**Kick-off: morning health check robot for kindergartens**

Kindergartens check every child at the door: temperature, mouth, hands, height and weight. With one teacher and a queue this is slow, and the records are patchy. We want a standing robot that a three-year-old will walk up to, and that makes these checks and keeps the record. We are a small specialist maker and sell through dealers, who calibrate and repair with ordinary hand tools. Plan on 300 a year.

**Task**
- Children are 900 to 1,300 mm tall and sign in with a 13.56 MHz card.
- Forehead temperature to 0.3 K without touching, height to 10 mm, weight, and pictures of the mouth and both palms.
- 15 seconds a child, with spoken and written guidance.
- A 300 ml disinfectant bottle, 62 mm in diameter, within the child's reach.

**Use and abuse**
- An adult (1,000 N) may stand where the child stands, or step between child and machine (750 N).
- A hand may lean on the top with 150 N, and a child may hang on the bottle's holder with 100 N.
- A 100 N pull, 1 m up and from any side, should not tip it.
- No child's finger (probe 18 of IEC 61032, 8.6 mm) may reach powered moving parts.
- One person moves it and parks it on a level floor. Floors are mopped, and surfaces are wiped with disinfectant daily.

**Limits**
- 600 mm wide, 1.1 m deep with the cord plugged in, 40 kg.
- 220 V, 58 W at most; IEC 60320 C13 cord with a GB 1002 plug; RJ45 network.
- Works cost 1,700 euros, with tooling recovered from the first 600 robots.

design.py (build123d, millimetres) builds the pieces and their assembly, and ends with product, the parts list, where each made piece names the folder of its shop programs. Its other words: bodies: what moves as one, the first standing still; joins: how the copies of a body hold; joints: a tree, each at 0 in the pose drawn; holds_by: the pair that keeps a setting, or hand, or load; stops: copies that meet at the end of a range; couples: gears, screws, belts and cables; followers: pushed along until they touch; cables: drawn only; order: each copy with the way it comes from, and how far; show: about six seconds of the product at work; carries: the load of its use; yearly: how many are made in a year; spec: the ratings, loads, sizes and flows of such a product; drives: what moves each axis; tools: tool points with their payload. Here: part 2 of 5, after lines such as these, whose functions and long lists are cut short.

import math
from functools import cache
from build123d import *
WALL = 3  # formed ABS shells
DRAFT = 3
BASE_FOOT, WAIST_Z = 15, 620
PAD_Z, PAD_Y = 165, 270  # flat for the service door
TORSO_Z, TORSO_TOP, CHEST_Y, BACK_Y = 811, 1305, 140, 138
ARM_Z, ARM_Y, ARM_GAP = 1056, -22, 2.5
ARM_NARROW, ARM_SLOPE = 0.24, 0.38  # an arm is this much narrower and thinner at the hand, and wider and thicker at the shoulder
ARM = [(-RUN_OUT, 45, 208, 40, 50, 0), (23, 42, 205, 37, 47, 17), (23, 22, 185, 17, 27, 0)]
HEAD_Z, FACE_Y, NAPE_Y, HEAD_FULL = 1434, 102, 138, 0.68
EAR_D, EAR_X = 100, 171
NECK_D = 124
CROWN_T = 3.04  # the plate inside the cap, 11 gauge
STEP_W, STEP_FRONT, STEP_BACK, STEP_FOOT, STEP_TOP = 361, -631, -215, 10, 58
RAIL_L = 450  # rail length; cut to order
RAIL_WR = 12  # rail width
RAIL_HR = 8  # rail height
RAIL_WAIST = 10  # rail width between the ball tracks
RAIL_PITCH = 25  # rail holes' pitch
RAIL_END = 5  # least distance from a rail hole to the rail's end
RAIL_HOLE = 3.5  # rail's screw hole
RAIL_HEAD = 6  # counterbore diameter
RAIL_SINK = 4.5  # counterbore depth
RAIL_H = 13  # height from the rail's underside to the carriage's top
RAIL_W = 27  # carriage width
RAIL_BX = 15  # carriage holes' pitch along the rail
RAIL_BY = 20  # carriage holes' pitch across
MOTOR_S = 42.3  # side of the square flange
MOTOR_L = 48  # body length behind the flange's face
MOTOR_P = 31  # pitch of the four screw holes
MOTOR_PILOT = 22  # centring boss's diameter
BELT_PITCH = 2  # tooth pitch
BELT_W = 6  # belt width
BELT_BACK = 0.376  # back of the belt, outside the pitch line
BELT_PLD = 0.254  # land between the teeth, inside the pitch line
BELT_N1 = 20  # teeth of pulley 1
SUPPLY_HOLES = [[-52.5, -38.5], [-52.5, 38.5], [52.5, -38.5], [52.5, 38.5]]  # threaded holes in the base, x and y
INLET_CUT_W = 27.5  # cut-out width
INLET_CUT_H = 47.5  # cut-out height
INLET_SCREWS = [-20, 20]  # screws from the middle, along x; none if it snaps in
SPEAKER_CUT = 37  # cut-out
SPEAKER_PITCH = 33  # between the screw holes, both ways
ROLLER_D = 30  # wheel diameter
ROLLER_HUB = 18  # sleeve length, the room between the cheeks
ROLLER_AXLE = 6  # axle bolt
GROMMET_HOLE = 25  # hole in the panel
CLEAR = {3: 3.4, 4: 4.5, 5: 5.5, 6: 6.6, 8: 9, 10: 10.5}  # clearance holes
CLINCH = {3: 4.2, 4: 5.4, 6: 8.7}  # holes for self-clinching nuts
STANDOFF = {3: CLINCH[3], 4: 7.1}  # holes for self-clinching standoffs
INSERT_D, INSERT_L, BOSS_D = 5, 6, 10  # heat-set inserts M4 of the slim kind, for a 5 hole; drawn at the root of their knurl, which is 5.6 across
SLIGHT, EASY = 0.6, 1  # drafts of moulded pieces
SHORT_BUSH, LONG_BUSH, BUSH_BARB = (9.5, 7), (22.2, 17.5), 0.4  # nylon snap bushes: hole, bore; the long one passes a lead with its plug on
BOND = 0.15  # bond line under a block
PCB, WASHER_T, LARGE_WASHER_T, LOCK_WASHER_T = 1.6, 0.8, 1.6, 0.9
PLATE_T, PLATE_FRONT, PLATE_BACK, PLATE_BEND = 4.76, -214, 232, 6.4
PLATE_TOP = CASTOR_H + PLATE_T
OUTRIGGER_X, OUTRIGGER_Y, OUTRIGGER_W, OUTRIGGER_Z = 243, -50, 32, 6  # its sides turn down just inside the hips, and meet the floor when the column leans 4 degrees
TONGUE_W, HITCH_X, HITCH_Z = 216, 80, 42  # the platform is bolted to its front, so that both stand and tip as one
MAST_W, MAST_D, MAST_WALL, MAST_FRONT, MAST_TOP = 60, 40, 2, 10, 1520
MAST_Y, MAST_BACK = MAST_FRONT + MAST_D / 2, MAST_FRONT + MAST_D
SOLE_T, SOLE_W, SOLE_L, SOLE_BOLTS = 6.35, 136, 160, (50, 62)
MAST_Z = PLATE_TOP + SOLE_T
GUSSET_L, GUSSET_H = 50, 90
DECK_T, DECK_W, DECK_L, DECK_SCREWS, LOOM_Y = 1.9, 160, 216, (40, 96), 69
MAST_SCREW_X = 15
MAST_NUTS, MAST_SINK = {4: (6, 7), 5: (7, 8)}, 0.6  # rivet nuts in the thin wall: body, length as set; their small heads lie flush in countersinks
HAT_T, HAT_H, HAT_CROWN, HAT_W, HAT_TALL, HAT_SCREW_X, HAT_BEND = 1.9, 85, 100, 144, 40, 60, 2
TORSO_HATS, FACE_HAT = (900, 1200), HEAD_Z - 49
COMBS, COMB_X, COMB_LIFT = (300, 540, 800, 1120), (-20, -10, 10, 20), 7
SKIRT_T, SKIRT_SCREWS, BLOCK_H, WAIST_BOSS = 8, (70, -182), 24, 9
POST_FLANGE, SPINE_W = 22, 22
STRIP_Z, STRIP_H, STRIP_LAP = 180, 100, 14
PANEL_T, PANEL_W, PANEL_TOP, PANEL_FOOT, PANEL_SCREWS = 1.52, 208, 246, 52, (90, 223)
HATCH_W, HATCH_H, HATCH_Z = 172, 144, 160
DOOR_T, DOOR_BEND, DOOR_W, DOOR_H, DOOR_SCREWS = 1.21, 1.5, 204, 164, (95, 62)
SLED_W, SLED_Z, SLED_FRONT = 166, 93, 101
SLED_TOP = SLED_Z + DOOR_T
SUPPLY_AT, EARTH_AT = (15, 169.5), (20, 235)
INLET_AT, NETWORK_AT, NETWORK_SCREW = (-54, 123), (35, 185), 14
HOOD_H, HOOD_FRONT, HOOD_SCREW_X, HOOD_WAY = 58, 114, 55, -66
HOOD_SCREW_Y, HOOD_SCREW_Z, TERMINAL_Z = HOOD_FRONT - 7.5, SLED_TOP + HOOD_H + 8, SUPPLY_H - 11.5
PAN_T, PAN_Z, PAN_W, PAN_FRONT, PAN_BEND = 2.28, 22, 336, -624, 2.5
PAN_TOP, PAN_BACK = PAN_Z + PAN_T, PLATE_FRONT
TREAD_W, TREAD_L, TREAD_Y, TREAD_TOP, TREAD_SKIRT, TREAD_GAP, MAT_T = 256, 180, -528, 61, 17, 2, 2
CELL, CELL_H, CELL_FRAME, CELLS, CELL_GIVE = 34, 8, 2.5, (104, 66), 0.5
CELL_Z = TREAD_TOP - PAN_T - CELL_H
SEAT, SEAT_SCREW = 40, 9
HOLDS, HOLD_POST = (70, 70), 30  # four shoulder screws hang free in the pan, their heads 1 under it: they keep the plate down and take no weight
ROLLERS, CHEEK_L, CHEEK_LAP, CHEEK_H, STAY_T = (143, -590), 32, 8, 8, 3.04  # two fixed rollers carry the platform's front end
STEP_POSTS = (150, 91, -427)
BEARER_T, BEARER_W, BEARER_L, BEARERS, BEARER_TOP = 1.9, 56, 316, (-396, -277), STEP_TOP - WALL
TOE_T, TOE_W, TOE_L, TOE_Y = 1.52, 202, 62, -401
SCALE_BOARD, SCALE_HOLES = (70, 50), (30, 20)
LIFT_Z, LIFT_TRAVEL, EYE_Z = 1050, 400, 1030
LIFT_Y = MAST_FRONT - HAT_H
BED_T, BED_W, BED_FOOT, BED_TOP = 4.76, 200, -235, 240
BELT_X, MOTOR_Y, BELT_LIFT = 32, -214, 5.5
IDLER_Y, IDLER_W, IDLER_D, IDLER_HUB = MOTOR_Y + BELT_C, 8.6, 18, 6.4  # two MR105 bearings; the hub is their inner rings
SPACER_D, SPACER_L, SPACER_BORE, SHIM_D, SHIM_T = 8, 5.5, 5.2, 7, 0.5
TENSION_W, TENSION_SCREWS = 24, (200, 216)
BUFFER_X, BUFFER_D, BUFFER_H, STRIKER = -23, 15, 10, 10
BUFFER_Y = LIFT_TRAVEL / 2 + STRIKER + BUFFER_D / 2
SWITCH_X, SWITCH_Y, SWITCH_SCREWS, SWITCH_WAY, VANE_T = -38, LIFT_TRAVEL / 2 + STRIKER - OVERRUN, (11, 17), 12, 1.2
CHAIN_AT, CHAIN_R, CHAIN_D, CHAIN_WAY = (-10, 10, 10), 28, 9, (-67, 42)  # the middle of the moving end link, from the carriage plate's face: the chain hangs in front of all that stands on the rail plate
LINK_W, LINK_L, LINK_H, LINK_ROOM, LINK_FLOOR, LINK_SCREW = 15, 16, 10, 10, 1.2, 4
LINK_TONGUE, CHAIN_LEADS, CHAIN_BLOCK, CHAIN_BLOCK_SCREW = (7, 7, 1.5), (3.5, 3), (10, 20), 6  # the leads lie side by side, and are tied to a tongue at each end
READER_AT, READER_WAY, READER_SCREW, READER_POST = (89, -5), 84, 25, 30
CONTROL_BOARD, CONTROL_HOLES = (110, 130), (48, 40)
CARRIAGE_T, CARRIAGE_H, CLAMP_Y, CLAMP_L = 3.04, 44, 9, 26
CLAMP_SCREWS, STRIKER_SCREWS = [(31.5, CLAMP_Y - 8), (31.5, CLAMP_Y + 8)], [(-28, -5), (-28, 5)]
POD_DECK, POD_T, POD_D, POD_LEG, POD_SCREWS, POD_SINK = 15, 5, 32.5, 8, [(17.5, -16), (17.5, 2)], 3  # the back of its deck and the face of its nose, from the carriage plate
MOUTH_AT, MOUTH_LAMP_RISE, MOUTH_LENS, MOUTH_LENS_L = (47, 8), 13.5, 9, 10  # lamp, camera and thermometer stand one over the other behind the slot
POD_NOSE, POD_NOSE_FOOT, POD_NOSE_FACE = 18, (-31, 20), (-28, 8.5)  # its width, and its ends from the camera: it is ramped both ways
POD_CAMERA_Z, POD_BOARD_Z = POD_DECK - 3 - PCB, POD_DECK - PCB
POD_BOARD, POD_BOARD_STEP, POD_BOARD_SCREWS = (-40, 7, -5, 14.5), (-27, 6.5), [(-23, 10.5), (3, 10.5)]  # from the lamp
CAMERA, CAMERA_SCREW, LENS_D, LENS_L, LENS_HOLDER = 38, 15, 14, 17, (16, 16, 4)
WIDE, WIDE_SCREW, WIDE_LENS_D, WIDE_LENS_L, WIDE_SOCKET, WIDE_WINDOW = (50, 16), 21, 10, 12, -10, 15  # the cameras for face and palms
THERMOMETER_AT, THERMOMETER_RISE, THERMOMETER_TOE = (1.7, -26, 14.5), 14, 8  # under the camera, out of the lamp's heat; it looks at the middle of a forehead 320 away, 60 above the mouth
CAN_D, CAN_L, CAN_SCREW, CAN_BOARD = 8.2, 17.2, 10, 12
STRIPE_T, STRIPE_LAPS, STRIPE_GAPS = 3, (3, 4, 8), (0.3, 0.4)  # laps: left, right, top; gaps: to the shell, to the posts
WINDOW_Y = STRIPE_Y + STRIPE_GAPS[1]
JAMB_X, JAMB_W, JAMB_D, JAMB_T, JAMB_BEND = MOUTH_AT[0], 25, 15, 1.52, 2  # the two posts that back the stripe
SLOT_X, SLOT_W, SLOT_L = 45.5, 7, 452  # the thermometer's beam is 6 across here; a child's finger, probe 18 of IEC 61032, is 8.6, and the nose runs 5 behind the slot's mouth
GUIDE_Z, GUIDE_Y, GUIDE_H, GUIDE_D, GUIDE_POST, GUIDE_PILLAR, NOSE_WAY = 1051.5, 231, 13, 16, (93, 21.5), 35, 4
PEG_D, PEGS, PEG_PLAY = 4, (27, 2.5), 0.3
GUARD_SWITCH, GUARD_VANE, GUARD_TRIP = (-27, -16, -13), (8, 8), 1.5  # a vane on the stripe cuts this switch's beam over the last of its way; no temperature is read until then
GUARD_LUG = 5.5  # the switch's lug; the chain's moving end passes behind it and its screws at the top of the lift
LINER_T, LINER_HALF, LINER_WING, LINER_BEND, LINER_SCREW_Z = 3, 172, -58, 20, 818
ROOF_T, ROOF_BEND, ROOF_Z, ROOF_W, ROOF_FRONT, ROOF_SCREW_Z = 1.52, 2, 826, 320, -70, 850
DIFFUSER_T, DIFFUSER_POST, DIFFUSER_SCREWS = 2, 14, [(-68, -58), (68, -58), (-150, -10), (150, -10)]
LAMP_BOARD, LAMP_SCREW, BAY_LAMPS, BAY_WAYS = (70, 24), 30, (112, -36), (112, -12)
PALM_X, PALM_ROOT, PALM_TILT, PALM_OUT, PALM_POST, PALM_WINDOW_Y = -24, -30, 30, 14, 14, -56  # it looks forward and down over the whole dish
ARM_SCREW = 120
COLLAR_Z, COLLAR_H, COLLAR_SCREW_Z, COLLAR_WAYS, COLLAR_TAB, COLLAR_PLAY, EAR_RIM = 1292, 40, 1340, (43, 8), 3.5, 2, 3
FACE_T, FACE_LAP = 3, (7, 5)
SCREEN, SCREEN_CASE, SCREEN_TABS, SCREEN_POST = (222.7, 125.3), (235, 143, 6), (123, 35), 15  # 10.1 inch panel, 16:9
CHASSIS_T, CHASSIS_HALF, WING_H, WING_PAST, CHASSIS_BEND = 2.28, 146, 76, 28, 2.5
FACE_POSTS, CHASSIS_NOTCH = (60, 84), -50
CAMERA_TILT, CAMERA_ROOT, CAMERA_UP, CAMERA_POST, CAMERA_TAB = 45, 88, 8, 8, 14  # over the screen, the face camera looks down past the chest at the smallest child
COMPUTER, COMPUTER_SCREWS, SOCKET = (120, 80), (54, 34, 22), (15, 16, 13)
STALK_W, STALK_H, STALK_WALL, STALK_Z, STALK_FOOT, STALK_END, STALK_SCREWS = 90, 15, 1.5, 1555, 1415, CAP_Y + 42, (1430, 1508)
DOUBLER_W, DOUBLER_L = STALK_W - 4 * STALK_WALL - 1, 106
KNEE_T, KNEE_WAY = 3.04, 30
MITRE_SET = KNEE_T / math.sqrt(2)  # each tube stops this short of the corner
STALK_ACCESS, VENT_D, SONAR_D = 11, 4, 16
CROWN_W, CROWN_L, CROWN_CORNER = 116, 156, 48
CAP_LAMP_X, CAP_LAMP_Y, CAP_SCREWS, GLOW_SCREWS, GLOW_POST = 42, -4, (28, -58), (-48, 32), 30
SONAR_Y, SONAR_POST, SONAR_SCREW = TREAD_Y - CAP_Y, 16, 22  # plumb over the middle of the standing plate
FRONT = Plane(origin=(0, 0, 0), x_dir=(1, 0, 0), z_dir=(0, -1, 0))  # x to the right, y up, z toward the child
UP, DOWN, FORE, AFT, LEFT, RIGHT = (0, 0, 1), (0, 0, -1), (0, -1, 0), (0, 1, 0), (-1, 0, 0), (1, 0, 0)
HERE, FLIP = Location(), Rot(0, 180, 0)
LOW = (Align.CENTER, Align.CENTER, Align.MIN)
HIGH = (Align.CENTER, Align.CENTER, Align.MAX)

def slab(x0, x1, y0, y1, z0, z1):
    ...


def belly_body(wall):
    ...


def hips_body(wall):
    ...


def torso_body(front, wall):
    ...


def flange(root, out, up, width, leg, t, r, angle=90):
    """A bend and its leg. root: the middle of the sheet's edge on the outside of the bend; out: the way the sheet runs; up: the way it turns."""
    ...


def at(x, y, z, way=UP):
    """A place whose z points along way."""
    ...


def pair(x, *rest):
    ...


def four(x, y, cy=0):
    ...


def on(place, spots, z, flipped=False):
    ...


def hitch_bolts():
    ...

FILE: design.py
def mast_nuts(d):
    """Where the rivet nuts of a thread stand on the mast's front and back."""
    if d == 5:
        front, back = ([spot for z in levels for spot in pair(MAST_SCREW_X, z)] for levels in ((*TORSO_HATS, FACE_HAT, ROOF_SCREW_Z, *STALK_SCREWS), (*TORSO_HATS, HEAD_Z)))
    else:
        front, back = [*pair(MAST_SCREW_X, LINER_SCREW_Z), (0, COLLAR_SCREW_Z)], [(0, z) for z in COMBS]
    return [at(x, MAST_FRONT, z, FORE) for x, z in front] + [at(x, MAST_BACK, z, AFT) for x, z in back]


def make_mast():
    with BuildPart() as mast:
        with BuildSketch():
            RectangleRounded(MAST_W, MAST_D, 2 * MAST_WALL)
            RectangleRounded(MAST_W - 2 * MAST_WALL, MAST_D - 2 * MAST_WALL, MAST_WALL, mode=Mode.SUBTRACT)
        extrude(amount=MAST_TOP - MAST_Z)
        for d, (body, _) in MAST_NUTS.items():
            with Locations(*[Pos(0, -MAST_Y, -MAST_Z) * place for place in mast_nuts(d)]):
                CounterSinkHole(body / 2, body / 2 + MAST_SINK, MAST_WALL + 1, counter_sink_angle=90)
    return mast.part


def make_mast_sole():
    with BuildPart() as sole:
        with BuildSketch():
            RectangleRounded(SOLE_W, SOLE_L, 10)
            Circle(10, mode=Mode.SUBTRACT)
            with Locations(*four(*SOLE_BOLTS)):
                Circle(CLEAR[8] / 2, mode=Mode.SUBTRACT)
        extrude(amount=SOLE_T)
    return sole.part


def make_gusset():
    with BuildPart() as gusset:
        with BuildSketch():
            Polygon((8, 0), (GUSSET_L, 0), (GUSSET_L, 8), (8, GUSSET_H), (0, GUSSET_H), (0, 8), align=None)
        extrude(amount=PLATE_T)
    return gusset.part


def make_waist_deck():
    with BuildPart() as deck:
        with BuildSketch():
            RectangleRounded(DECK_W, DECK_L, 30)
            with Locations((0, MAST_Y)):
                RectangleRounded(MAST_W + 0.4, MAST_D + 0.4, 2 * MAST_WALL, mode=Mode.SUBTRACT)
            with Locations((0, LOOM_Y)):
                Circle(GROMMET_HOLE / 2, mode=Mode.SUBTRACT)
            for spots, d in ((four(*DECK_SCREWS)[:2], CLINCH[4]), (pair(*DECK_SCREWS), CLEAR[4])):  # the front shell is screwed on from below, so that the shelf can stay
                with Locations(*spots):
                    Circle(d / 2, mode=Mode.SUBTRACT)
        extrude(amount=DECK_T)
    return deck.part


def make_hat_bracket():
    """Its crown lies on the mast; its feet carry the lift, the head and the rear shells."""
    turn = HAT_T + HAT_BEND
    with BuildPart() as hat:
        Box(HAT_CROWN - 2 * turn, HAT_TALL, HAT_T, align=LOW)
        for side in (-1, 1):
            add(flange((side * (HAT_CROWN / 2 - turn), 0, 0), (side, 0, 0), UP, HAT_TALL, HAT_H - 2 * turn, HAT_T, HAT_BEND))
            add(flange((side * (HAT_CROWN / 2 - HAT_T), 0, HAT_H - turn), UP, (side, 0, 0), HAT_TALL, (HAT_W - HAT_CROWN) / 2 - HAT_BEND, HAT_T, HAT_BEND))
        with Locations(*pair(MAST_SCREW_X, 0)):
            Hole(CLEAR[5] / 2, HAT_T + 1)
        with Locations(*pair(HAT_SCREW_X, 0, HAT_H)):
            Hole(CLINCH[4] / 2, HAT_T + 1)
    return hat.part


def make_rear_panel():
    """The frame of the service hatch. z points back from its outer face, x as seen from behind, y up from the floor."""
    root = PLATE_TOP + PANEL_T + 2
    with BuildPart() as panel:
        with BuildSketch():
            with Locations((0, root)):
                Rectangle(PANEL_W, PANEL_TOP - root, align=(Align.CENTER, Align.MIN))
            fillet(vertices().group_by(Axis.Y)[-1], 10)
            with Locations((0, HATCH_Z)):
                RectangleRounded(HATCH_W, HATCH_H, 4, mode=Mode.SUBTRACT)
            with Locations(*four(*DOOR_SCREWS, PAD_Z)):
                Circle(CLINCH[4] / 2, mode=Mode.SUBTRACT)
        extrude(amount=-PANEL_T)
        add(flange((0, root, 0), (0, -1, 0), DOWN, PANEL_W, PANEL_FOOT - PANEL_T - 2, PANEL_T, 2))
        with Locations(*[at(x, PLATE_TOP, y - PAD_Y + WALL, FORE) for x, y in pair(*PANEL_SCREWS)]):
            Hole(CLEAR[4] / 2, PANEL_T + 1)
    return panel.part


def supply_screws():
    return [(SUPPLY_AT[0] + x, SUPPLY_AT[1] + y) for x, y in SUPPLY_HOLES]


def make_service_door():
    """Draws out with all that carries mains. z points back from its inner face, x as seen from behind, y up from the floor."""
    root = SLED_TOP + DOOR_BEND
    with BuildPart() as door:
        with BuildSketch():
            with Locations((0, PAD_Z)):
                RectangleRounded(DOOR_W, DOOR_H, 8)
            with Locations((0, root + 2)):
                Rectangle(SLED_W + 3, 30, align=(Align.CENTER, Align.MAX), mode=Mode.SUBTRACT)
                Rectangle(SLED_W, 2, align=(Align.CENTER, Align.MAX))
            with Locations((-INLET_AT[0], INLET_AT[1])):  # IEC 60320 C14 inlet
                RectangleRounded(INLET_CUT_H, INLET_CUT_W, 1, mode=Mode.SUBTRACT)
                with Locations(*[(0, y) for y in INLET_SCREWS]):
                    Circle(CLINCH[3] / 2, mode=Mode.SUBTRACT)
            with Locations((-NETWORK_AT[0], NETWORK_AT[1])):  # RJ45 socket
                RectangleRounded(17, 15, 1, mode=Mode.SUBTRACT)
                with Locations(*pair(NETWORK_SCREW, 0)):
                    Circle(CLEAR[3] / 2, mode=Mode.SUBTRACT)
            for spots, d in ((four(*DOOR_SCREWS, PAD_Z), CLEAR[4]), (pair(HOOD_SCREW_X, HOOD_SCREW_Z), CLEAR[3])):
                with Locations(*spots):
                    Circle(d / 2, mode=Mode.SUBTRACT)
            with Locations((-30, INLET_AT[1] + 2)):  # the supply breathes through these, to the outside only
                with GridLocations(8, 8, 12, 6):
                    Circle(1.5, mode=Mode.SUBTRACT)
            with Locations((0, HATCH_Z + HATCH_H / 2 - 17)):
                with GridLocations(50, 10, 3, 3):
                    SlotOverall(40, 3, mode=Mode.SUBTRACT)
        extrude(amount=DOOR_T)
        add(flange((0, root, DOOR_T), (0, -1, 0), DOWN, SLED_W, PAD_Y - SLED_FRONT - DOOR_BEND, DOOR_T, DOOR_BEND))
        for spots, d in ((supply_screws(), CLEAR[3]), (pair(HOOD_SCREW_X, HOOD_SCREW_Y), CLINCH[3]), ([EARTH_AT], CLINCH[4])):
            with Locations(*[at(-x, SLED_Z, y - PAD_Y, FORE) for x, y in spots]):
                Hole(d / 2, DOOR_T + 1)
    return door.part


def make_mains_hood():
    """With the door and its sled (z = 0) it makes an earthed fire enclosure round inlet and supply; its top and sides are closed."""
    turn, half, back = DOOR_T + DOOR_BEND, SLED_W / 2, PAD_Y - 0.5
    front, lip = HOOD_FRONT + turn, 2 * HOOD_SCREW_X + 16
    with BuildPart() as hood:
        with BuildSketch(Plane.XY.offset(HOOD_H)):
            with Locations((0, front)):
                Rectangle(2 * (half - turn - 1), 10, align=(Align.CENTER, Align.MIN))
            with Locations((0, front + 1)):
                Rectangle(2 * (half - turn), back - front - 1, align=(Align.CENTER, Align.MIN))
            with Locations((0, PAD_Y - turn - 1.5)):
                Rectangle(lip + 3, 10, align=(Align.CENTER, Align.MIN), mode=Mode.SUBTRACT)
                Rectangle(lip, 1.5, align=(Align.CENTER, Align.MIN))
        extrude(amount=-DOOR_T)
        add(flange((0, PAD_Y - turn, HOOD_H - DOOR_T), AFT, UP, lip, 13, DOOR_T, DOOR_BEND))
        add(flange((0, front, HOOD_H), FORE, DOWN, 2 * (half - turn - 1), HOOD_H - 2 * turn, DOOR_T, DOOR_BEND))
        add(slab(DOOR_T + 0.5 - half, half - DOOR_T - 0.5, HOOD_FRONT, HOOD_FRONT + DOOR_T, turn + 1, HOOD_H - turn - 1))
        add(flange((0, HOOD_FRONT + DOOR_T, turn), DOWN, FORE, 2 * (half - turn - 1), HOOD_FRONT - SLED_FRONT - DOOR_BEND, DOOR_T, DOOR_BEND))
        for side in (-1, 1):
            add(flange((side * (half - turn), (front + 1 + back) / 2, HOOD_H), (side, 0, 0), DOWN, back - front - 1, HOOD_H - turn, DOOR_T, DOOR_BEND))
            with Locations((side * (half - DOOR_T / 2), HOOD_FRONT, 0)):  # closes the corner
                Box(DOOR_T, 10, HOOD_H - turn - 1, align=(Align.CENTER, Align.MIN, Align.MIN))
        chamfer(hood.edges().filter_by(Axis.X).group_by(Axis.Z)[0].group_by(Axis.Y)[-1], 2)
        for places, d in (([at(x, y, DOOR_T) for x, y in pair(HOOD_SCREW_X, HOOD_SCREW_Y)], CLEAR[3]), ([at(x, PAD_Y, HOOD_SCREW_Z - SLED_TOP, AFT) for x, in pair(HOOD_SCREW_X)], CLINCH[3]),
                          ([at(HOOD_WAY, HOOD_FRONT, TERMINAL_Z, FORE)], SHORT_BUSH[0])):
            with Locations(*places):
                Hole(d / 2, DOOR_T + 1)
    return hood.part


def seat_screws():
    return [(x + s * SEAT_SCREW, y) for x, y in four(*CELLS, TREAD_Y) for s in (-1, 1)]


def make_platform_pan():
    turn = PAN_T + PAN_BEND
    front, back, half = PAN_FRONT + turn, PAN_BACK - turn, PAN_W / 2 - turn
    with BuildPart() as pan:
        with BuildSketch():
            with Locations((0, front)):
                Rectangle(2 * half - 8, back - front - 8, align=(Align.CENTER, Align.MIN))
                Rectangle(TONGUE_W, back - front, align=(Align.CENTER, Align.MIN))
            with Locations((0, front + 4)):
                Rectangle(2 * half, back - front - 12, align=(Align.CENTER, Align.MIN))
            with Locations(*pair(*ROLLERS)):
                Rectangle(ROLLER_HUB + 2 * PAN_T + 0.4, CHEEK_L + 0.4, mode=Mode.SUBTRACT)
            for spots, d in ((four(*STEP_POSTS), CLEAR[4]), (seat_screws(), CLEAR[3]), (four(*SCALE_HOLES, TREAD_Y), STANDOFF[3]), (four(*HOLDS, TREAD_Y), CLEAR[6])):
                with Locations(*spots):
                    Circle(d / 2, mode=Mode.SUBTRACT)
        extrude(amount=PAN_T)
        high = STEP_TOP - WALL - PAN_Z - turn
        add(flange((0, front, 0), FORE, UP, 2 * half - 8, high - 5, PAN_T, PAN_BEND))
        add(flange((0, back, 0), AFT, UP, TONGUE_W, high - 1, PAN_T, PAN_BEND))
        for side in (-1, 1):  # the cover lies on these two
            add(flange((side * half, (front + back) / 2 - 2, 0), (side, 0, 0), UP, back - front - 12, high, PAN_T, PAN_BEND))
        with BuildSketch(Plane((0, PAN_BACK, HITCH_Z - PAN_Z), LEFT, AFT)):
            with Locations(*hitch_bolts()):
                Circle(CLINCH[6] / 2)
        extrude(amount=-PAN_T, mode=Mode.SUBTRACT)
    return pan.part


def make_cover_bearer():
    """A channel that stands on the pan from side to side, and carries the cover when someone steps behind the standing plate."""
    turn, high = BEARER_T + HAT_BEND, BEARER_TOP - PAN_TOP
    with BuildPart() as bearer:
        Box(BEARER_L, BEARER_W - 2 * turn, BEARER_T, align=HIGH)
        for side in (-1, 1):
            add(flange((0, side * (BEARER_W / 2 - turn), 0), (0, side, 0), DOWN, BEARER_L, high - turn, BEARER_T, HAT_BEND))
    return bearer.part


def make_platform_stay():
    """Welded between the rear bearer (x = 0) and the pan's back, whose bolts it braces."""
    length, high, corner = PAN_BACK - PAN_T - BEARERS[1] - BEARER_W / 2, BEARER_TOP - PAN_TOP - 2, PAN_BEND + 1
    with BuildPart() as stay:
        with BuildSketch():
            Polygon((0, 0), (length - corner, 0), (length, corner), (length, high), (0, high), align=None)
        extrude(amount=STAY_T)
    return stay.part


def make_roller_cheek():
    """The pan lies on its shoulders, and its top is welded in the pan's window, one on each side of a roller; the axle is the z axis."""
    half, shoulder, foot = CHEEK_L / 2, PAN_Z - ROLLER_D / 2, OUTRIGGER_Z - ROLLER_D / 2
    with BuildPart() as cheek:
        with BuildSketch():
            Polygon((0, foot), (6, foot), (half + CHEEK_LAP, 3), (half + CHEEK_LAP, shoulder), (half, shoulder), (half, shoulder + CHEEK_H), (0, shoulder + CHEEK_H), align=None)
            mirror(about=Plane.YZ)
            Circle(CLEAR[ROLLER_AXLE] / 2, mode=Mode.SUBTRACT)
        extrude(amount=PAN_T)
    return cheek.part


def make_standing_plate():
    turn = PAN_T + PAN_BEND
    w, length = TREAD_W - 2 * turn, TREAD_L - 2 * turn
    with BuildPart() as plate:
        with BuildSketch():
            Rectangle(w, length - 6)
            Rectangle(w - 6, length)
            with Locations(*four(*HOLDS)):
                Circle(STANDOFF[4] / 2, mode=Mode.SUBTRACT)
        extrude(amount=-PAN_T)
        for side in (-1, 1):
            add(flange((side * w / 2, 0, 0), (side, 0, 0), DOWN, length - 6, TREAD_SKIRT - turn, PAN_T, PAN_BEND))
            add(flange((0, side * length / 2, 0), (0, side, 0), DOWN, w - 6, TREAD_SKIRT - turn, PAN_T, PAN_BEND))
    return plate.part


def make_toe_plate():
    with BuildPart() as plate:
        with BuildSketch():
            RectangleRounded(TOE_W, TOE_L, 4)
        extrude(amount=TOE_T)
    return plate.part


def rail_screws():
    count = int((RAIL_L - 2 * RAIL_END) // RAIL_PITCH) + 1
    return [(0, RAIL_PITCH * (k - (count - 1) / 2)) for k in range(count)]


def motor_screws():
    return [(BELT_X + x, y) for x, y in four(MOTOR_P / 2, MOTOR_P / 2, MOTOR_Y)]


def switch_screws():
    return [(SWITCH_X, s * (SWITCH_Y + y)) for s in (-1, 1) for y in SWITCH_SCREWS]


def guide_screws():
    return four(GUIDE_POST[0], GUIDE_Y - GUIDE_POST[1], GUIDE_Z - LIFT_Z)


def reader_screws():
    return [(READER_AT[0], READER_AT[1] + y) for y, in pair(READER_SCREW)]


def bed_screws():
    return [spot for z in TORSO_HATS for spot in pair(HAT_SCREW_X, z - LIFT_Z)]


def bed_ways():
    return [(READER_WAY, READER_AT[1]), CHAIN_WAY]


def chain_block():
    """The middle of the foot of the block that holds the chain's fixed end."""
    return CHAIN_AT[0] - 2 * CHAIN_R + (LINK_H + CHAIN_BLOCK[0]) / 2, CHAIN_AT[1]


def chain_block_screws(x=0, y=0):
    return [(x, y + step) for step, in pair(CHAIN_BLOCK_SCREW)]


def make_rail_plate():
    m3 = [*rail_screws(), *switch_screws(), *reader_screws(), *four(*CONTROL_HOLES), (BUFFER_X, -BUFFER_Y), (BUFFER_X, BUFFER_Y)]
    with BuildPart() as plate:
        with BuildSketch():
            with Locations((0, (BED_FOOT + BED_TOP) / 2)):
                RectangleRounded(BED_W, BED_TOP - BED_FOOT, 14)
            with Locations(*four(BED_W / 2, 125)):
                RectangleRounded(56, 120, 12, mode=Mode.SUBTRACT)
            with Locations((BELT_X, BED_TOP)):
                SlotOverall(2 * (BED_TOP - IDLER_Y) + 15, SPACER_D + 0.4, rotation=90, mode=Mode.SUBTRACT)
            for spots, d in ((m3, 3), ([(BELT_X, y) for y in TENSION_SCREWS], 4), (motor_screws() + chain_block_screws(*chain_block()), CLEAR[3]), (guide_screws(), CLEAR[4]),
                             (bed_ways(), LONG_BUSH[0]), ([(SWITCH_X, y) for y, in pair(SWITCH_Y)], SWITCH_WAY), ([(BELT_X, MOTOR_Y)], MOTOR_PILOT + 0.1)):
                with Locations(*spots):
                    Circle(d / 2, mode=Mode.SUBTRACT)
        extrude(amount=BED_T)
        with Locations(*[(*spot, BED_T) for spot in bed_screws()]):
            CounterSinkHole(CLEAR[4] / 2, HEADS["ISO10642"][4][0] / 2, counter_sink_angle=90)
    return plate.part


def window_post(slotted):
    """A channel that backs an edge of the stripe (z = 0) from sill to guide."""
    turn, length = JAMB_T + JAMB_BEND, 2 * GUIDE_Y + 2
    with BuildPart() as post:
        with BuildSketch():
            Rectangle(JAMB_W - 2 * turn, length)
            if slotted:
                with Locations((SLOT_X - JAMB_X, 0)):
                    SlotOverall(SLOT_L, SLOT_W, rotation=90, mode=Mode.SUBTRACT)
        extrude(amount=-JAMB_T)
        for side in (-1, 1):
            add(flange((side * (JAMB_W / 2 - turn), 0, 0), (side, 0, 0), DOWN, length, JAMB_D - turn, JAMB_T, JAMB_BEND))
    return post.part


def make_plain_post():
    return window_post(False)


def make_slotted_post():
    """The pod's nose runs inside it and looks out through the slot."""
    return window_post(True)


def make_tension_block():
    """Carries the idler, and slides under its two screws to tighten the belt."""
    foot = TENSION_SCREWS[0] - IDLER_Y - 12
    with BuildPart() as block:
        with BuildSketch():
            with Locations((0, (foot + 7) / 2)):
                RectangleRounded(TENSION_W, 7 - foot, 4)
            Circle(SPACER_BORE / 2, mode=Mode.SUBTRACT)
            with Locations(*[(0, y - IDLER_Y) for y in TENSION_SCREWS]):
                SlotOverall(10, 4.8, rotation=90, mode=Mode.SUBTRACT)
        extrude(amount=BED_T)
    return block.part


def make_idler_spacer():
    with BuildPart() as spacer:
        Cylinder(SPACER_D / 2, SPACER_L, align=LOW)
        chamfer(spacer.edges().filter_by(GeomType.CIRCLE).sort_by(Axis.Z)[-1], 0.3)
        Hole(SPACER_BORE / 2)
    return spacer.part

def make_carriage_plate():
    half, step = CARRIAGE_H / 2, CLAMP_Y - CLAMP_L / 2
    left, right = STRIKER_SCREWS[0][0] - 5.5, CLAMP_SCREWS[0][0] + 5.5
    with BuildPart() as plate:
        with BuildSketch():
            Polygon((-half, -half), (half, -half), (half, step), (right, step), (right, half), (-half, half), (left, STRIKER), (left, -STRIKER), align=None)
            fillet(vertices(), 2)
            with Locations(*four(RAIL_BY / 2, RAIL_BX / 2), *CLAMP_SCREWS, *STRIKER_SCREWS):
                Circle(CLEAR[3] / 2, mode=Mode.SUBTRACT)
            with Locations(*POD_SCREWS):
                Circle(1.5, mode=Mode.SUBTRACT)  # M3
        extrude(amount=CARRIAGE_T)
    return plate.part


def camera_screws():
    return [(-CAMERA_SCREW, -CAMERA_SCREW), (CAMERA_SCREW, CAMERA_SCREW)]


def palm_tab():
    """Under the roof plate's leaning tab, at the camera's middle."""
    return Pos(PALM_X, PALM_ROOT, ROOF_T + ROOF_BEND) * Rot(-PALM_TILT, 0, 0) * Pos(0, -PALM_OUT, -ROOF_T - ROOF_BEND) * FLIP


def bay_lamp_screws():
    return [(x + s * LAMP_SCREW, y) for x, y in pair(*BAY_LAMPS) for s in (-1, 1)]


def make_roof_plate():
    root, tab = MAST_FRONT - ROOF_T - ROOF_BEND, WIDE[0] + 6
    with BuildPart() as roof:
        with BuildSketch():
            with Locations((0, (ROOF_FRONT + root - 4) / 2)):
                RectangleRounded(ROOF_W, root - 4 - ROOF_FRONT, 5)
            with Locations((0, root)):
                Rectangle(MAST_W, 10, align=(Align.CENTER, Align.MAX))
            with Locations((BELT_X, ROOF_FRONT)):
                RectangleRounded(MOTOR_S + 6, 2 * (LIFT_Y + MOTOR_L + 3 - ROOF_FRONT), 3, mode=Mode.SUBTRACT)
            with Locations((PALM_X, PALM_ROOT + 3)):
                Rectangle(tab + 10, 60, align=(Align.CENTER, Align.MAX), mode=Mode.SUBTRACT)
                Rectangle(tab, 3, align=(Align.CENTER, Align.MAX))
            for spots, d in ((DIFFUSER_SCREWS + bay_lamp_screws(), STANDOFF[3]), (pair(*BAY_WAYS), SHORT_BUSH[0])):
                with Locations(*spots):
                    Circle(d / 2, mode=Mode.SUBTRACT)
        extrude(amount=ROOF_T)
        add(flange((0, root, 0), AFT, UP, MAST_W, ROOF_SCREW_Z + 10 - ROOF_Z - ROOF_T - ROOF_BEND, ROOF_T, ROOF_BEND))
        with Locations(*[at(x, MAST_FRONT, z - ROOF_Z, AFT) for x, z in pair(MAST_SCREW_X, ROOF_SCREW_Z)]):
            Hole(CLEAR[5] / 2, ROOF_T + 1)
        add(flange((PALM_X, PALM_ROOT, 0), FORE, UP, tab, PALM_OUT + WIDE[1] / 2, ROOF_T, ROOF_BEND, PALM_TILT))
        with Locations(*on(palm_tab(), pair(WIDE_SCREW, 0), 0)):
            Hole(STANDOFF[3] / 2, ROOF_T + 1)
    return roof.part


def make_seam_plate():
    """Backs an arm's screws and guides the rear shell's edge. x points back along the torso's side, z inward."""
    root, length = -ARM_Y - 3, 2 * ARM_SCREW + 30
    with BuildPart() as plate:
        with BuildSketch():
            with Locations((-12, 0)):
                Rectangle(root + 12, length, align=(Align.MIN, Align.CENTER))
            with Locations((0, -ARM_SCREW), (0, ARM_SCREW)):
                Circle(CLEAR[4] / 2, mode=Mode.SUBTRACT)
        extrude(amount=ROOF_T)
        add(flange((root, 0, 0), RIGHT, UP, length, 18, ROOF_T, 2, 2 * DRAFT + 2))
    return plate.part


def camera_tab():
    """On the front of the head chassis's two leaning tabs, at the camera's middle."""
    return Pos(0, CAMERA_ROOT, CHASSIS_T + CHASSIS_BEND) * Rot(CAMERA_TILT, 0, 0) * Pos(0, CAMERA_UP, -CHASSIS_BEND)


def wing_place(side):
    """On the outside of a wing of the head chassis, at the ear's middle."""
    return Plane((side * CHASSIS_HALF, 0, LIFT_Y), (0, 0, -side), (side, 0, 0)).location


def make_head_chassis():
    """x to the right, y up, z forward from its back."""
    half, (px, py) = CHASSIS_HALF - CHASSIS_T - CHASSIS_BEND, FACE_POSTS
    with BuildPart() as chassis:
        with BuildSketch():
            RectangleRounded(2 * SCREEN_TABS[0] + 20, 2 * SCREEN_TABS[1] + 24, 8)
            RectangleRounded(2 * px + 24, 2 * py + 16, 10)
            Rectangle(2 * half, WING_H)
            with Locations((0, CHASSIS_NOTCH)):
                Rectangle(2 * px - 24, 60, align=(Align.CENTER, Align.MAX), mode=Mode.SUBTRACT)
            with Locations((0, CAMERA_ROOT - 4)):
                Rectangle(2 * WIDE_SCREW + CAMERA_TAB + 8, 20, align=(Align.CENTER, Align.MIN), mode=Mode.SUBTRACT)
            with Locations((0, CAMERA_ROOT)):
                Rectangle(2 * WIDE_SCREW + CAMERA_TAB, 10, align=(Align.CENTER, Align.MAX))
                RectangleRounded(2 * WIDE_SCREW - CAMERA_TAB, 32, 3, mode=Mode.SUBTRACT)  # for the camera's lead
            with Locations(*pair(90, 0)):
                RectangleRounded(30, 50, 6, mode=Mode.SUBTRACT)
            for spots, d in ((four(*SCREEN_TABS) + four(*COMPUTER_SCREWS), CLINCH[3]), (four(*FACE_POSTS) + pair(HAT_SCREW_X, FACE_HAT - HEAD_Z), CLEAR[4])):
                with Locations(*spots):
                    Circle(d / 2, mode=Mode.SUBTRACT)
        extrude(amount=CHASSIS_T)
        for x, y in pair(WIDE_SCREW, CAMERA_ROOT):
            add(flange((x, y, 0), (0, 1, 0), UP, CAMERA_TAB, CAMERA_UP + WIDE[1] / 2, CHASSIS_T, CHASSIS_BEND, CAMERA_TILT))
        with Locations(*on(camera_tab(), pair(WIDE_SCREW, 0), 0)):
            Hole(STANDOFF[3] / 2, CHASSIS_T + 1)
        for side in (-1, 1):
            add(flange((side * half, 0, CHASSIS_T), (side, 0, 0), DOWN, WING_H, WING_PAST - LIFT_Y - CHASSIS_BEND, CHASSIS_T, CHASSIS_BEND))
            with Locations(wing_place(side)):
                Hole(SPEAKER_CUT / 2 + 0.25, CHASSIS_T + 1)
                with GridLocations(SPEAKER_PITCH, SPEAKER_PITCH, 2, 2):
                    Hole(CLEAR[3] / 2, CHASSIS_T + 1)
    return chassis.part


def stalk_tube(length):
    """Flat tube along z, mitred just under the origin."""
    with BuildPart(mode=Mode.PRIVATE) as tube:
        with BuildSketch(Plane.XY.offset(-length)):
            RectangleRounded(STALK_W, STALK_H, 2 * STALK_WALL)
            RectangleRounded(STALK_W - 2 * STALK_WALL, STALK_H - 2 * STALK_WALL, STALK_WALL, mode=Mode.SUBTRACT)
        extrude(amount=length + STALK_H)
        split(bisect_by=Plane((0, 0, -MITRE_SET), z_dir=(0, -1, 1)), keep=Keep.BOTTOM)
    return tube.part


def make_stalk_post():
    top = STALK_Z + STALK_H / 2
    with BuildPart() as post:
        add(stalk_tube(top - STALK_FOOT))
        for way, d in ((AFT, CLEAR[5]), (FORE, STALK_ACCESS)):  # the screws go in through the front wall
            with Locations(*[at(x, way[1] * STALK_H / 2, z - top, way) for z in STALK_SCREWS for x, in pair(MAST_SCREW_X)]):
                Hole(d / 2, STALK_WALL + 1)
    return post.part


def make_stalk_doubler():
    """Welded inside the post's back wall, so that the screws pull on thick plate. y = 0 is the post's foot."""
    with BuildPart() as doubler:
        with BuildSketch():
            with Locations((0, DOUBLER_L / 2)):
                RectangleRounded(DOUBLER_W, DOUBLER_L, 3)
            with Locations(*[spot for z in STALK_SCREWS for spot in pair(MAST_SCREW_X, z - STALK_FOOT)]):
                Circle(CLEAR[5] / 2, mode=Mode.SUBTRACT)
        extrude(amount=PLATE_T)
    return doubler.part


def make_knee_plate():
    """Welded into the stalk's mitre, which it keeps from folding. The leads pass its slots with their plugs on."""
    with BuildPart() as plate:
        with BuildSketch():
            RectangleRounded(STALK_W, round(STALK_H * math.sqrt(2), 1), 3)
            with GridLocations(KNEE_WAY, 1, 3, 1):
                SlotOverall(16, 9, mode=Mode.SUBTRACT)
        extrude(amount=KNEE_T)
    return plate.part


def make_stalk_arm():
    with BuildPart() as arm:
        add(stalk_tube(MAST_FRONT - STALK_H / 2 - STALK_END))
    return arm.part


def cap_lamp_screws():
    return four(CAP_LAMP_X, LAMP_SCREW, CAP_LAMP_Y)


def make_crown_plate():
    with BuildPart() as plate:
        with BuildSketch():
            RectangleRounded(CROWN_W, CROWN_L, CROWN_CORNER)
            with Locations(*cap_lamp_screws(), *pair(SONAR_SCREW, SONAR_Y), *[(0, y) for y in GLOW_SCREWS]):
                Circle(CLINCH[3] / 2, mode=Mode.SUBTRACT)
            with Locations(*pair(*CAP_SCREWS)):
                Circle(CLINCH[4] / 2, mode=Mode.SUBTRACT)
        extrude(amount=CROWN_T)
    return plate.part


# ---------------------------------------------------------------- moulded and printed pieces
def pin(d, depth):
    """What a drafted core pin leaves, from z = 0 down."""
    return Solid.make_cone(d / 2 - depth * math.tan(math.radians(SLIGHT)), d / 2, depth, Plane.XY.offset(-depth))


def core_plug(d, height, draft):
    """The hollow of a round cup, from z = 0 up."""
    plug = Solid.make_cone(d / 2, d / 2 - height * math.tan(math.radians(draft)), height)
    return plug.fillet(1, [plug.edges().sort_by(Axis.Z)[-1]])


def insert_pocket():
    """The seat of a heat-set insert, and room for the screw's tip under it."""
    return pin(INSERT_D + 0.05, INSERT_L) + pin(4.5, INSERT_L + 3.5)


def boss(height):
    """Stands on z = 0 and narrows toward its end."""
    return Solid.make_cone(BOSS_D / 2 + height * math.tan(math.radians(SLIGHT)), BOSS_D / 2, height)


def boss_cores(height):
    """A boss is cored from its end for an insert, and through its plate from z = 0."""
    return [Pos(0, 0, height) * insert_pocket(), Pos(0, 0, -0.5) * FLIP * pin(5.5, height - INSERT_L - 5)]


def make_waist_block():
    """Bonded inside a base shell's top edge; it lies under the deck."""
    top, (x, y) = WAIST_Z - DECK_T, DECK_SCREWS
    with BuildPart() as block:
        with BuildSketch(Plane.XY.offset(top - BLOCK_H)):
            with Locations((0, 9 - y)):
                Rectangle(2 * x + 24, 80, align=(Align.CENTER, Align.MAX))
        extrude(amount=BLOCK_H, taper=EASY)
        add(waist_block_inside(), mode=Mode.SUBTRACT)
        with BuildSketch(Plane.XY.offset(top - WALL)):
            with Locations(*pair(x, -y)):
                Circle(BOSS_D / 2 + 0.2)
                Rectangle(2.4, 60, align=(Align.CENTER, Align.MAX))
        extrude(amount=-WAIST_BOSS, taper=EASY)
        add(belly_body(WALL + BOND), mode=Mode.INTERSECT)
        with Locations(*pair(x, -y, top)):
            add([insert_pocket(), pin(4.6, WALL + WAIST_BOSS + 1)], mode=Mode.SUBTRACT)  # an insert in the rear block, a screw from below in the front one
    return block.part


def waist_block_inside():
    return belly_body(2 * WALL + BOND).split(Plane.XY.offset(WAIST_Z - DECK_T - WALL), Keep.BOTTOM)


def make_seam_strip():
    """Bonded inside the front shell's hip; the rear shell's edge closes over its other half."""
    with BuildPart() as strip:
        add(slab(200, 300, -STRIP_LAP, 0, STRIP_Z - STRIP_H / 2, STRIP_Z + STRIP_H / 2))
        add(hips_body(WALL + BOND), mode=Mode.INTERSECT)
        add(hips_body(WALL + BOND + 2.5), mode=Mode.SUBTRACT)
        mirror(about=Plane.XZ)
    return strip.part


def bonded_post(height):
    """Its flange, on z = 0, is bonded to a shell; its insert faces up."""
    with BuildPart() as post:
        with BuildSketch():
            RectangleRounded(POST_FLANGE, POST_FLANGE, 4)
        extrude(amount=2.5)
        add(boss(height))
        fillet(post.edges().filter_by(GeomType.CIRCLE).filter_by_position(Axis.Z, 2.4, 2.6).sort_by(SortBy.RADIUS)[-1], 1)
        add(boss_cores(height), mode=Mode.SUBTRACT)
    return post.part


def make_cover_post():
    return bonded_post(STEP_TOP - WALL - PAN_TOP)


def make_face_post():
    return bonded_post(FACE_Y - WALL - FACE_T + LIFT_Y - CHASSIS_T)


def make_cell_seat():
    """Carries a load cell by its rim; the floor of the recess stops the cell's tongue at overload."""
    height = CELL_Z - PAN_TOP
    with BuildPart() as seat:
        with BuildSketch(Plane.XY.offset(height)) as plan:
            RectangleRounded(SEAT, SEAT, 7)
        extrude(amount=-height, taper=SLIGHT)
        extrude(plan.sketch, amount=CELL_FRAME)
        with BuildSketch(Plane.XY.offset(height)):
            RectangleRounded(CELL + 0.4, CELL + 0.4, 4)
            Rectangle(6, SEAT)  # the leads leave either way
        extrude(amount=CELL_FRAME, mode=Mode.SUBTRACT)
        with BuildSketch(Plane.XY.offset(height)):
            RectangleRounded(CELL - 7, CELL - 7, 2)
        extrude(amount=-CELL_GIVE, mode=Mode.SUBTRACT)
        with BuildSketch():
            RectangleRounded(SEAT - 6.5, SEAT - 6.5, 4)
            Rectangle(SEAT, 2, mode=Mode.SUBTRACT)
            with Locations(*pair(SEAT_SCREW, 0)):
                Circle(3, mode=Mode.SUBTRACT)
        extrude(amount=height - 3.5, taper=SLIGHT, mode=Mode.SUBTRACT)
        for x, y in pair(SEAT_SCREW, 0):
            add([Pos(x, y) * FLIP * pin(2.4, 8.5), Pos(x, y, height) * pin(3.6, height - 10)], mode=Mode.SUBTRACT)
    return seat.part


def make_cable_comb():
    with BuildPart() as comb:
        with BuildSketch(Plane.XZ):
            with Locations((0, 5.5)):
                RectangleRounded(52, 11, 1.5)
            with Locations(*[(x, COMB_LIFT) for x in COMB_X]):
                Circle(3, mode=Mode.SUBTRACT)
                Rectangle(3.6, 6, align=(Align.CENTER, Align.MIN), mode=Mode.SUBTRACT)
            with Locations((0, 4)):
                Rectangle(9, 10, align=(Align.CENTER, Align.MIN), mode=Mode.SUBTRACT)
        extrude(amount=5, both=True)
        Hole(CLEAR[4] / 2)
    return comb.part


def spine_plane():
    """The underside of an arm spine's plate, which leans as the arm's inside does."""
    return Plane((0, 0, ARM_GAP + ARM[-1][0] - WALL - BOND - 2.5), (1, 0, 0), (0, -ARM[-1][0] * ARM_SLOPE / ARM[0][2], 1))


def make_arm_spine():
    """Bonded inside an arm cover; it holds the arm a little off the torso. z = 0 is the torso's side."""
    plane = spine_plane()
    with BuildPart() as spine:
        with BuildSketch(plane):
            RectangleRounded(SPINE_W, 2 * ARM_SCREW + 30, 4)
        extrude(amount=2.5)
        with BuildSketch(plane):
            Rectangle(2, 2 * ARM_SCREW - 9)
        extrude(amount=-8, taper=EASY)
        for y in (-ARM_SCREW, ARM_SCREW):
            back = plane.origin.Z - y * plane.z_dir.Y / plane.z_dir.Z + 2.5
            add(Pos(0, y, back - 1) * FLIP * boss(back - 1))
            add([Pos(0, y, back) * FLIP * core for core in boss_cores(back)], mode=Mode.SUBTRACT)
    return spine.part


def window_bar(end):
    """Ties the window posts' ends (z = 0) together, and the torso's front to the rail plate: each arm is bonded to the shell and stands on a pillar. end: 1 the upper, -1 the lower."""
    (px, py), half, edge = GUIDE_POST, GUIDE_H / 2, JAMB_X + JAMB_W / 2
    reach = LIFT_Y - BED_T - GUIDE_PILLAR - WINDOW_Y
    inside = (window_end(end).inverse() * Pos(0, 0, TORSO_Z)) * torso_body(True, WALL + BOND)
    with BuildPart() as bar:
        with BuildSketch(Plane.XY.offset(-GUIDE_D)):
            Polygon((0, -half), (edge + 4, -half), (px - 10, -py - 10), (px + 9, -py - 10), (px + 9, 14 - py), (px - 10, 14 - py), (edge + 6, half), (0, half), align=None)
            mirror(about=Plane.YZ)
        extrude(amount=GUIDE_D)
        add(inside, mode=Mode.INTERSECT)
        add(slab(-25, 25, -half, half, -GUIDE_D, -GUIDE_D / 2), mode=Mode.SUBTRACT)
        with Locations(*pair(JAMB_X, 1.5)):  # seats for the posts' webs and legs
            Box(JAMB_W + 0.6, GUIDE_H, JAMB_T, align=(Align.CENTER, Align.MAX, Align.MAX), mode=Mode.SUBTRACT)
            with Locations(*pair(JAMB_W / 2 - JAMB_T, 0)):
                Box(2 * JAMB_T + 0.6, GUIDE_H, GUIDE_D, align=(Align.CENTER, Align.MAX, Align.MAX), mode=Mode.SUBTRACT)
        with Locations((end * JAMB_X, NOSE_WAY - half)):  # room for the pod's nose at the end of its way
            Box(JAMB_W, GUIDE_H, GUIDE_D, align=(Align.CENTER, Align.MAX, Align.MAX), mode=Mode.SUBTRACT)
        with Locations(*on(HERE, pair(px, -py), -reach, True)):
            Cylinder(BOSS_D / 2 + 1, reach - GUIDE_D, align=HIGH)
            Hole(INSERT_D / 2, INSERT_L + 0.6)
    return bar.part


def window_end(end):
    return Pos(0, WINDOW_Y, GUIDE_Z) * FRONT.location * Rot(0, 0, 90 - 90 * end) * Pos(0, GUIDE_Y)


def make_window_sill():
    return window_bar(-1)


def guard_switch_seat():
    """On the guide's lug; the switch's foot points to the right."""
    return Pos(*GUARD_SWITCH) * Rot(0, 0, -90)


def make_guard_guide():
    """The upper bar, with the two pegs on which the stripe hangs, a boss for its detent and a lug for its switch."""
    x, y, z = GUARD_SWITCH
    left, right, back = x - 6.5, x + SWITCH_SCREWS[1] + 3.5, z - GUARD_LUG
    with BuildPart() as guide:
        add(window_bar(1))
        with Locations(*pair(*PEGS)):
            Cylinder(PEG_D / 2, STRIPE_T + 0.2, align=LOW)
        chamfer(guide.edges().filter_by(GeomType.CIRCLE).group_by(Axis.Z)[-1], 0.4)
        add([slab(left, right, y - 7, 0, back, z), slab(left, right, -GUIDE_H / 2, 0, back, -GUIDE_D / 2)])
        with Locations(guard_switch_seat()):
            with Locations(*[(0, along) for along in SWITCH_SCREWS]):
                Hole(1.15, z - back)
            with Locations((-4, 0)):  # its lead is laid in from below
                Box(12, 7, z - back, align=(Align.MIN, Align.CENTER, Align.MAX), mode=Mode.SUBTRACT)
        with Locations((0, PEGS[1])):
            Cylinder(BOSS_D / 2, GUIDE_D / 2, align=HIGH)
            Hole(INSERT_D / 2, GUIDE_D)
    return guide.part


def make_guard_vane():
    """Its foot is bonded to the stripe's back (z = 0)."""
    with BuildPart() as vane:
        with BuildSketch():
            RectangleRounded(GUARD_VANE[0] + 6, 12, 2)
        extrude(amount=-VANE_T)
        Box(GUARD_VANE[0], VANE_T, GUARD_VANE[1], align=HIGH)
    return vane.part


def link_screws():
    return [(0, y) for y, in pair(LINK_SCREW)]


def link_seat(x, y, z):
    """On a wall that faces left, under the floor of one of the chain's end links."""
    return Pos(x, y, z) * Rot(0, -90, 0)


def fixed_link_seat():
    return link_seat(-CHAIN_BLOCK[0] / 2, 0, RAIL_H + CARRIAGE_T + CHAIN_AT[2])


def moving_link_seat():
    return link_seat(CHAIN_AT[0] + LINK_H / 2, *CHAIN_AT[1:])


def make_chain_block():
    """Stands on the rail plate (z = 0); the chain's fixed end link is screwed to its side."""
    with BuildPart() as block:
        Box(*CHAIN_BLOCK, fixed_link_seat().position.Z + LINK_W / 2, align=LOW)
        with Locations(*on(HERE, chain_block_screws(), 0, True)):
            Hole(1.15, 10)
        with Locations(*on(fixed_link_seat(), link_screws(), 0)):
            Hole(0.85, CHAIN_BLOCK[0])
    return block.part


def make_belt_clamp():
    """Hangs behind the carriage plate (z = 0); the belt's near run is pressed into its toothed slot."""
    pitch_x, depth = BELT_X - BELT_N1 * BELT_PITCH / (2 * math.pi), RAIL_H - BELT_LIFT + BELT_W / 2 + 1
    land, tip = pitch_x + BELT_PLD, pitch_x + BELT_PLD + 0.8
    with BuildPart() as clamp:
        add(slab(pitch_x - 4, CLAMP_SCREWS[0][0] + 4, CLAMP_Y - CLAMP_L / 2, CLAMP_Y + CLAMP_L / 2, -depth, 0))
        with BuildSketch(Plane.XY.offset(-depth)):
            with Locations((pitch_x - BELT_BACK, CLAMP_Y)):
                Rectangle(tip - pitch_x + BELT_BACK, CLAMP_L, align=(Align.MIN, Align.CENTER))
            with Locations(*[(0, CLAMP_Y + y) for y in range(3 - CLAMP_L // 2 - 1, CLAMP_L // 2, BELT_PITCH)]):
                Polygon((tip, -0.6), (tip, 0.6), (land + 0.15, 0.4), (land + 0.15, -0.4), align=None, mode=Mode.SUBTRACT)
        extrude(amount=BELT_W + 1.3, mode=Mode.SUBTRACT)
        with Locations(*CLAMP_SCREWS):
            Hole(1.15)
    return clamp.part


def make_striker():
    """Hangs behind the carriage plate (z = 0): it meets the buffers, and its vane runs into the optical switches."""
    with BuildPart() as striker:
        add(slab(STRIKER_SCREWS[0][0] - 3, -RAIL_W / 2 - 2, -STRIKER, STRIKER, -10, 0))
        add(slab(SWITCH_X - 2, BUFFER_X, -STRIKER, STRIKER, -VANE_T, 0))
        add(slab(SWITCH_X - VANE_T / 2, SWITCH_X + VANE_T / 2, -STRIKER, STRIKER, -8, 0))
        with Locations(*STRIKER_SCREWS):
            Hole(1.15)
    return striker.part


def mouth_lamp():
    return Pos(MOUTH_AT[0], MOUTH_AT[1] + MOUTH_LAMP_RISE)


def thermometer_seat():
    """Behind the pod's deck; z is the thermometer's line of sight, and its board points to the left."""
    return Pos(*MOUTH_AT) * Pos(*THERMOMETER_AT) * Rot(-THERMOMETER_RISE, -THERMOMETER_TOE, 0) * Rot(0, 0, 90)


def make_sensor_pod():
    """An open deck on two legs over the carriage plate (z = 0). Lamp, mouth camera and thermometer are screwed to its back, and look out of a smooth nose; the left leg carries the chain's moving end."""
    (x, y), face, half = MOUTH_AT, POD_DECK + POD_T, CAMERA / 2
    wall, low, high = CHAIN_AT[0] + LINK_H / 2, CHAIN_AT[1] - LINK_L / 2, CHAIN_AT[1] + LINK_L / 2
    (leg, first), (_, last) = POD_SCREWS
    foot, top = y + THERMOMETER_AT[1] - CAN_BOARD / 2 - 2, y + MOUTH_LAMP_RISE + POD_BOARD[3]
    with BuildPart() as pod:
        with BuildSketch(Plane.XY.offset(POD_DECK)):
            Polygon((wall, low - 3), (leg - 4, first - 5), (x - half, foot), (x + 11, foot), (x + half, y - half), (x + half, y + half), (x + 9, top), (leg, top), (wall, high + 3), align=None)
            fillet(vertices(), 3)
        extrude(amount=POD_T)
        add(slab(wall, -wall, low, high, 0, POD_DECK))
        with BuildSketch():
            with Locations((leg, (first + last) / 2)):
                SlotCenterToCenter(last - first, POD_LEG, rotation=90)
        extrude(amount=POD_DECK)
        with BuildSketch(Plane(thermometer_seat())) as seat:
            with Locations((0, CAN_SCREW / 2)):
                RectangleRounded(CAN_BOARD + 1, CAN_BOARD + CAN_SCREW + 1, 2)
        extrude(amount=POD_T + 1)
        extrude(seat.sketch, amount=-POD_T, mode=Mode.SUBTRACT)
        split(bisect_by=Plane.XY.offset(face), keep=Keep.BOTTOM)
        with BuildSketch(Plane.YZ.offset(x)):
            Polygon(*[(y + end, face) for end in POD_NOSE_FOOT], *[(y + end, POD_D) for end in POD_NOSE_FACE[::-1]], align=None)
            fillet(vertices().group_by(Axis.Y)[-1], 2)
        extrude(amount=POD_NOSE / 2, both=True)
        with Locations(thermometer_seat() * FLIP):
            CounterBoreHole(CAN_D / 2 + 0.15, CAN_D / 2 + 0.7, 0.9, 2 * CAN_L)
            with Locations((0, CAN_SCREW)):
                Hole(0.85, 5.6)
        with Locations((x, y, POD_CAMERA_Z + PCB)):
            Box(LENS_HOLDER[0] + 0.6, LENS_HOLDER[1] + 0.6, LENS_HOLDER[2] + 0.5, align=LOW, mode=Mode.SUBTRACT)
            Cylinder(LENS_D / 2 + 0.2, POD_D, align=LOW, mode=Mode.SUBTRACT)
            with Locations(*camera_screws()):
                Cylinder(3, POD_DECK - POD_CAMERA_Z - PCB, align=LOW)
                Cylinder(1.15, 7, align=LOW, mode=Mode.SUBTRACT)
        with Locations(mouth_lamp() * Pos(0, 0, POD_DECK)):
            Cylinder(MOUTH_LENS / 2 + 0.2, POD_D, align=LOW, mode=Mode.SUBTRACT)
            with Locations(*POD_BOARD_SCREWS):
                Cylinder(0.85, POD_T, align=LOW, mode=Mode.SUBTRACT)
        with Locations(*on(moving_link_seat(), link_screws(), 0)):
            Hole(0.85, -2 * wall)
        with Locations(*[(*spot, face) for spot in POD_SCREWS]):
            CounterBoreHole(CLEAR[3] / 2, 3.1, POD_SINK, face)
    return pod.part


def collar_inside():
    return core_plug(NECK_D - 5, COLLAR_H - WALL, SLIGHT)


def make_neck_collar(drilled=True):
    with BuildPart() as collar:
        with BuildSketch():
            Circle(NECK_D / 2)
        extrude(amount=COLLAR_H, taper=SLIGHT)
        fillet(collar.edges().sort_by(Axis.Z)[-1], 1.5)
        add(collar_inside(), mode=Mode.SUBTRACT)
        with BuildSketch(Plane.XY.offset(COLLAR_H)):
            with Locations(*pair(*COLLAR_WAYS)):
                SlotOverall(44, 18, rotation=90)
            with Locations((0, MAST_Y + COLLAR_PLAY / 2)):  # it slides down loose, and its screw draws the tab up to the mast
                RectangleRounded(MAST_W + COLLAR_PLAY, MAST_D + COLLAR_PLAY, 2 * MAST_WALL + COLLAR_PLAY / 2)
        extrude(amount=-WALL - 1, mode=Mode.SUBTRACT)
        with BuildSketch(Plane.XY.offset(COLLAR_H)):
            with Locations((0, MAST_FRONT)):
                Rectangle(24, COLLAR_TAB, align=(Align.CENTER, Align.MAX))
        extrude(amount=COLLAR_SCREW_Z + 7 - COLLAR_Z - COLLAR_H, taper=SLIGHT)
        if drilled:
            with Locations(at(0, MAST_FRONT, COLLAR_SCREW_Z - COLLAR_Z, FORE)):
                Hole(CLEAR[4] / 2, 5)
    return collar.part


def ear_inside():
    return Pos(0, 0, EAR_RIM) * core_plug(EAR_D - 4.4, EAR_X - CHASSIS_HALF - EAR_RIM - 2.5, EASY)


def make_ear():
    """A cup over a loudspeaker; z = 0 is the wing of the head chassis."""
    high = EAR_X - CHASSIS_HALF
    with BuildPart() as ear:
        with BuildSketch(Plane.XY.offset(EAR_RIM)):
            Circle(EAR_D / 2)
        extrude(amount=high - EAR_RIM, taper=EASY)
        fillet(ear.edges().sort_by(Axis.Z)[-1], 3)
        add(ear_inside(), mode=Mode.SUBTRACT)
        with Locations((0, 0, 0.8)):
            with GridLocations(SPEAKER_PITCH, SPEAKER_PITCH, 2, 2):
                Cone(2.9, 3.2, high - 3, align=LOW)
                add([FLIP * pin(2.4, 9), Pos(0, 0, high - 0.8) * pin(4, 12)], mode=Mode.SUBTRACT)
        with BuildSketch(Plane.XY.offset(high)):  # grille
            for radius, count in ((0, 1), (5.5, 6), (11, 12), (16.5, 18)):
                with PolarLocations(radius, count):
                    Circle(1.7)
        extrude(amount=-2.5, mode=Mode.SUBTRACT)
    return ear.part


# ---------------------------------------------------------------- circuit boards
def bare_board(size, holes, hole=3.2):
    with BuildPart() as board:
        with BuildSketch():
            RectangleRounded(*size, 2)
            with Locations(*holes):
                Circle(hole / 2, mode=Mode.SUBTRACT)
        extrude(amount=PCB)
    return board.part


def make_control_board():
    return bare_board(CONTROL_BOARD, four(*CONTROL_HOLES))


def make_scale_board():
    return bare_board(SCALE_BOARD, four(*SCALE_HOLES))


def make_lamp_board():
    return bare_board(LAMP_BOARD, pair(LAMP_SCREW, 0))


def make_pod_board():
    """The lamp stands at its origin."""
    (left, right, foot, top), (x, y) = POD_BOARD, POD_BOARD_STEP
    with BuildPart() as board:
        with BuildSketch():
            Polygon((left, foot), (right, foot), (right, top), (x, top), (x, y), (left, y), align=None)
            fillet(vertices(), 1)
            with Locations(*POD_BOARD_SCREWS):
                Circle(1.2, mode=Mode.SUBTRACT)
        extrude(amount=PCB)
    return board.part


# ---------------------------------------------------------------- bought units
def rail_helper(length, play):  # the rail's section, grown by the play, drawn along x
    w, n, h = RAIL_WR / 2 + play, RAIL_WAIST / 2 + play, RAIL_HR
    with BuildPart() as bar:
        with BuildSketch(Plane.YZ):
            with BuildLine():
                Polyline((0, -play), (w, -play), (w, h * 0.45), (n, h * 0.58), (n, h * 0.68), (w, h * 0.8), (w, h * 0.95 + play), (w - h * 0.05, h + play), (0, h + play), close=True)
            make_face()
            mirror(about=Plane.YZ)
        extrude(amount=length / 2, both=True)
    return bar.part


def make_rail():
    count = int((RAIL_L - 2 * RAIL_END) // RAIL_PITCH) + 1
    with BuildPart() as rail:
        add(rail_helper(RAIL_L, 0))
        with Locations((0, 0, RAIL_HR)):
            with GridLocations(RAIL_PITCH, 1, count, 1):
                CounterBoreHole(RAIL_HOLE / 2, RAIL_HEAD / 2, RAIL_SINK)
    return rail.part
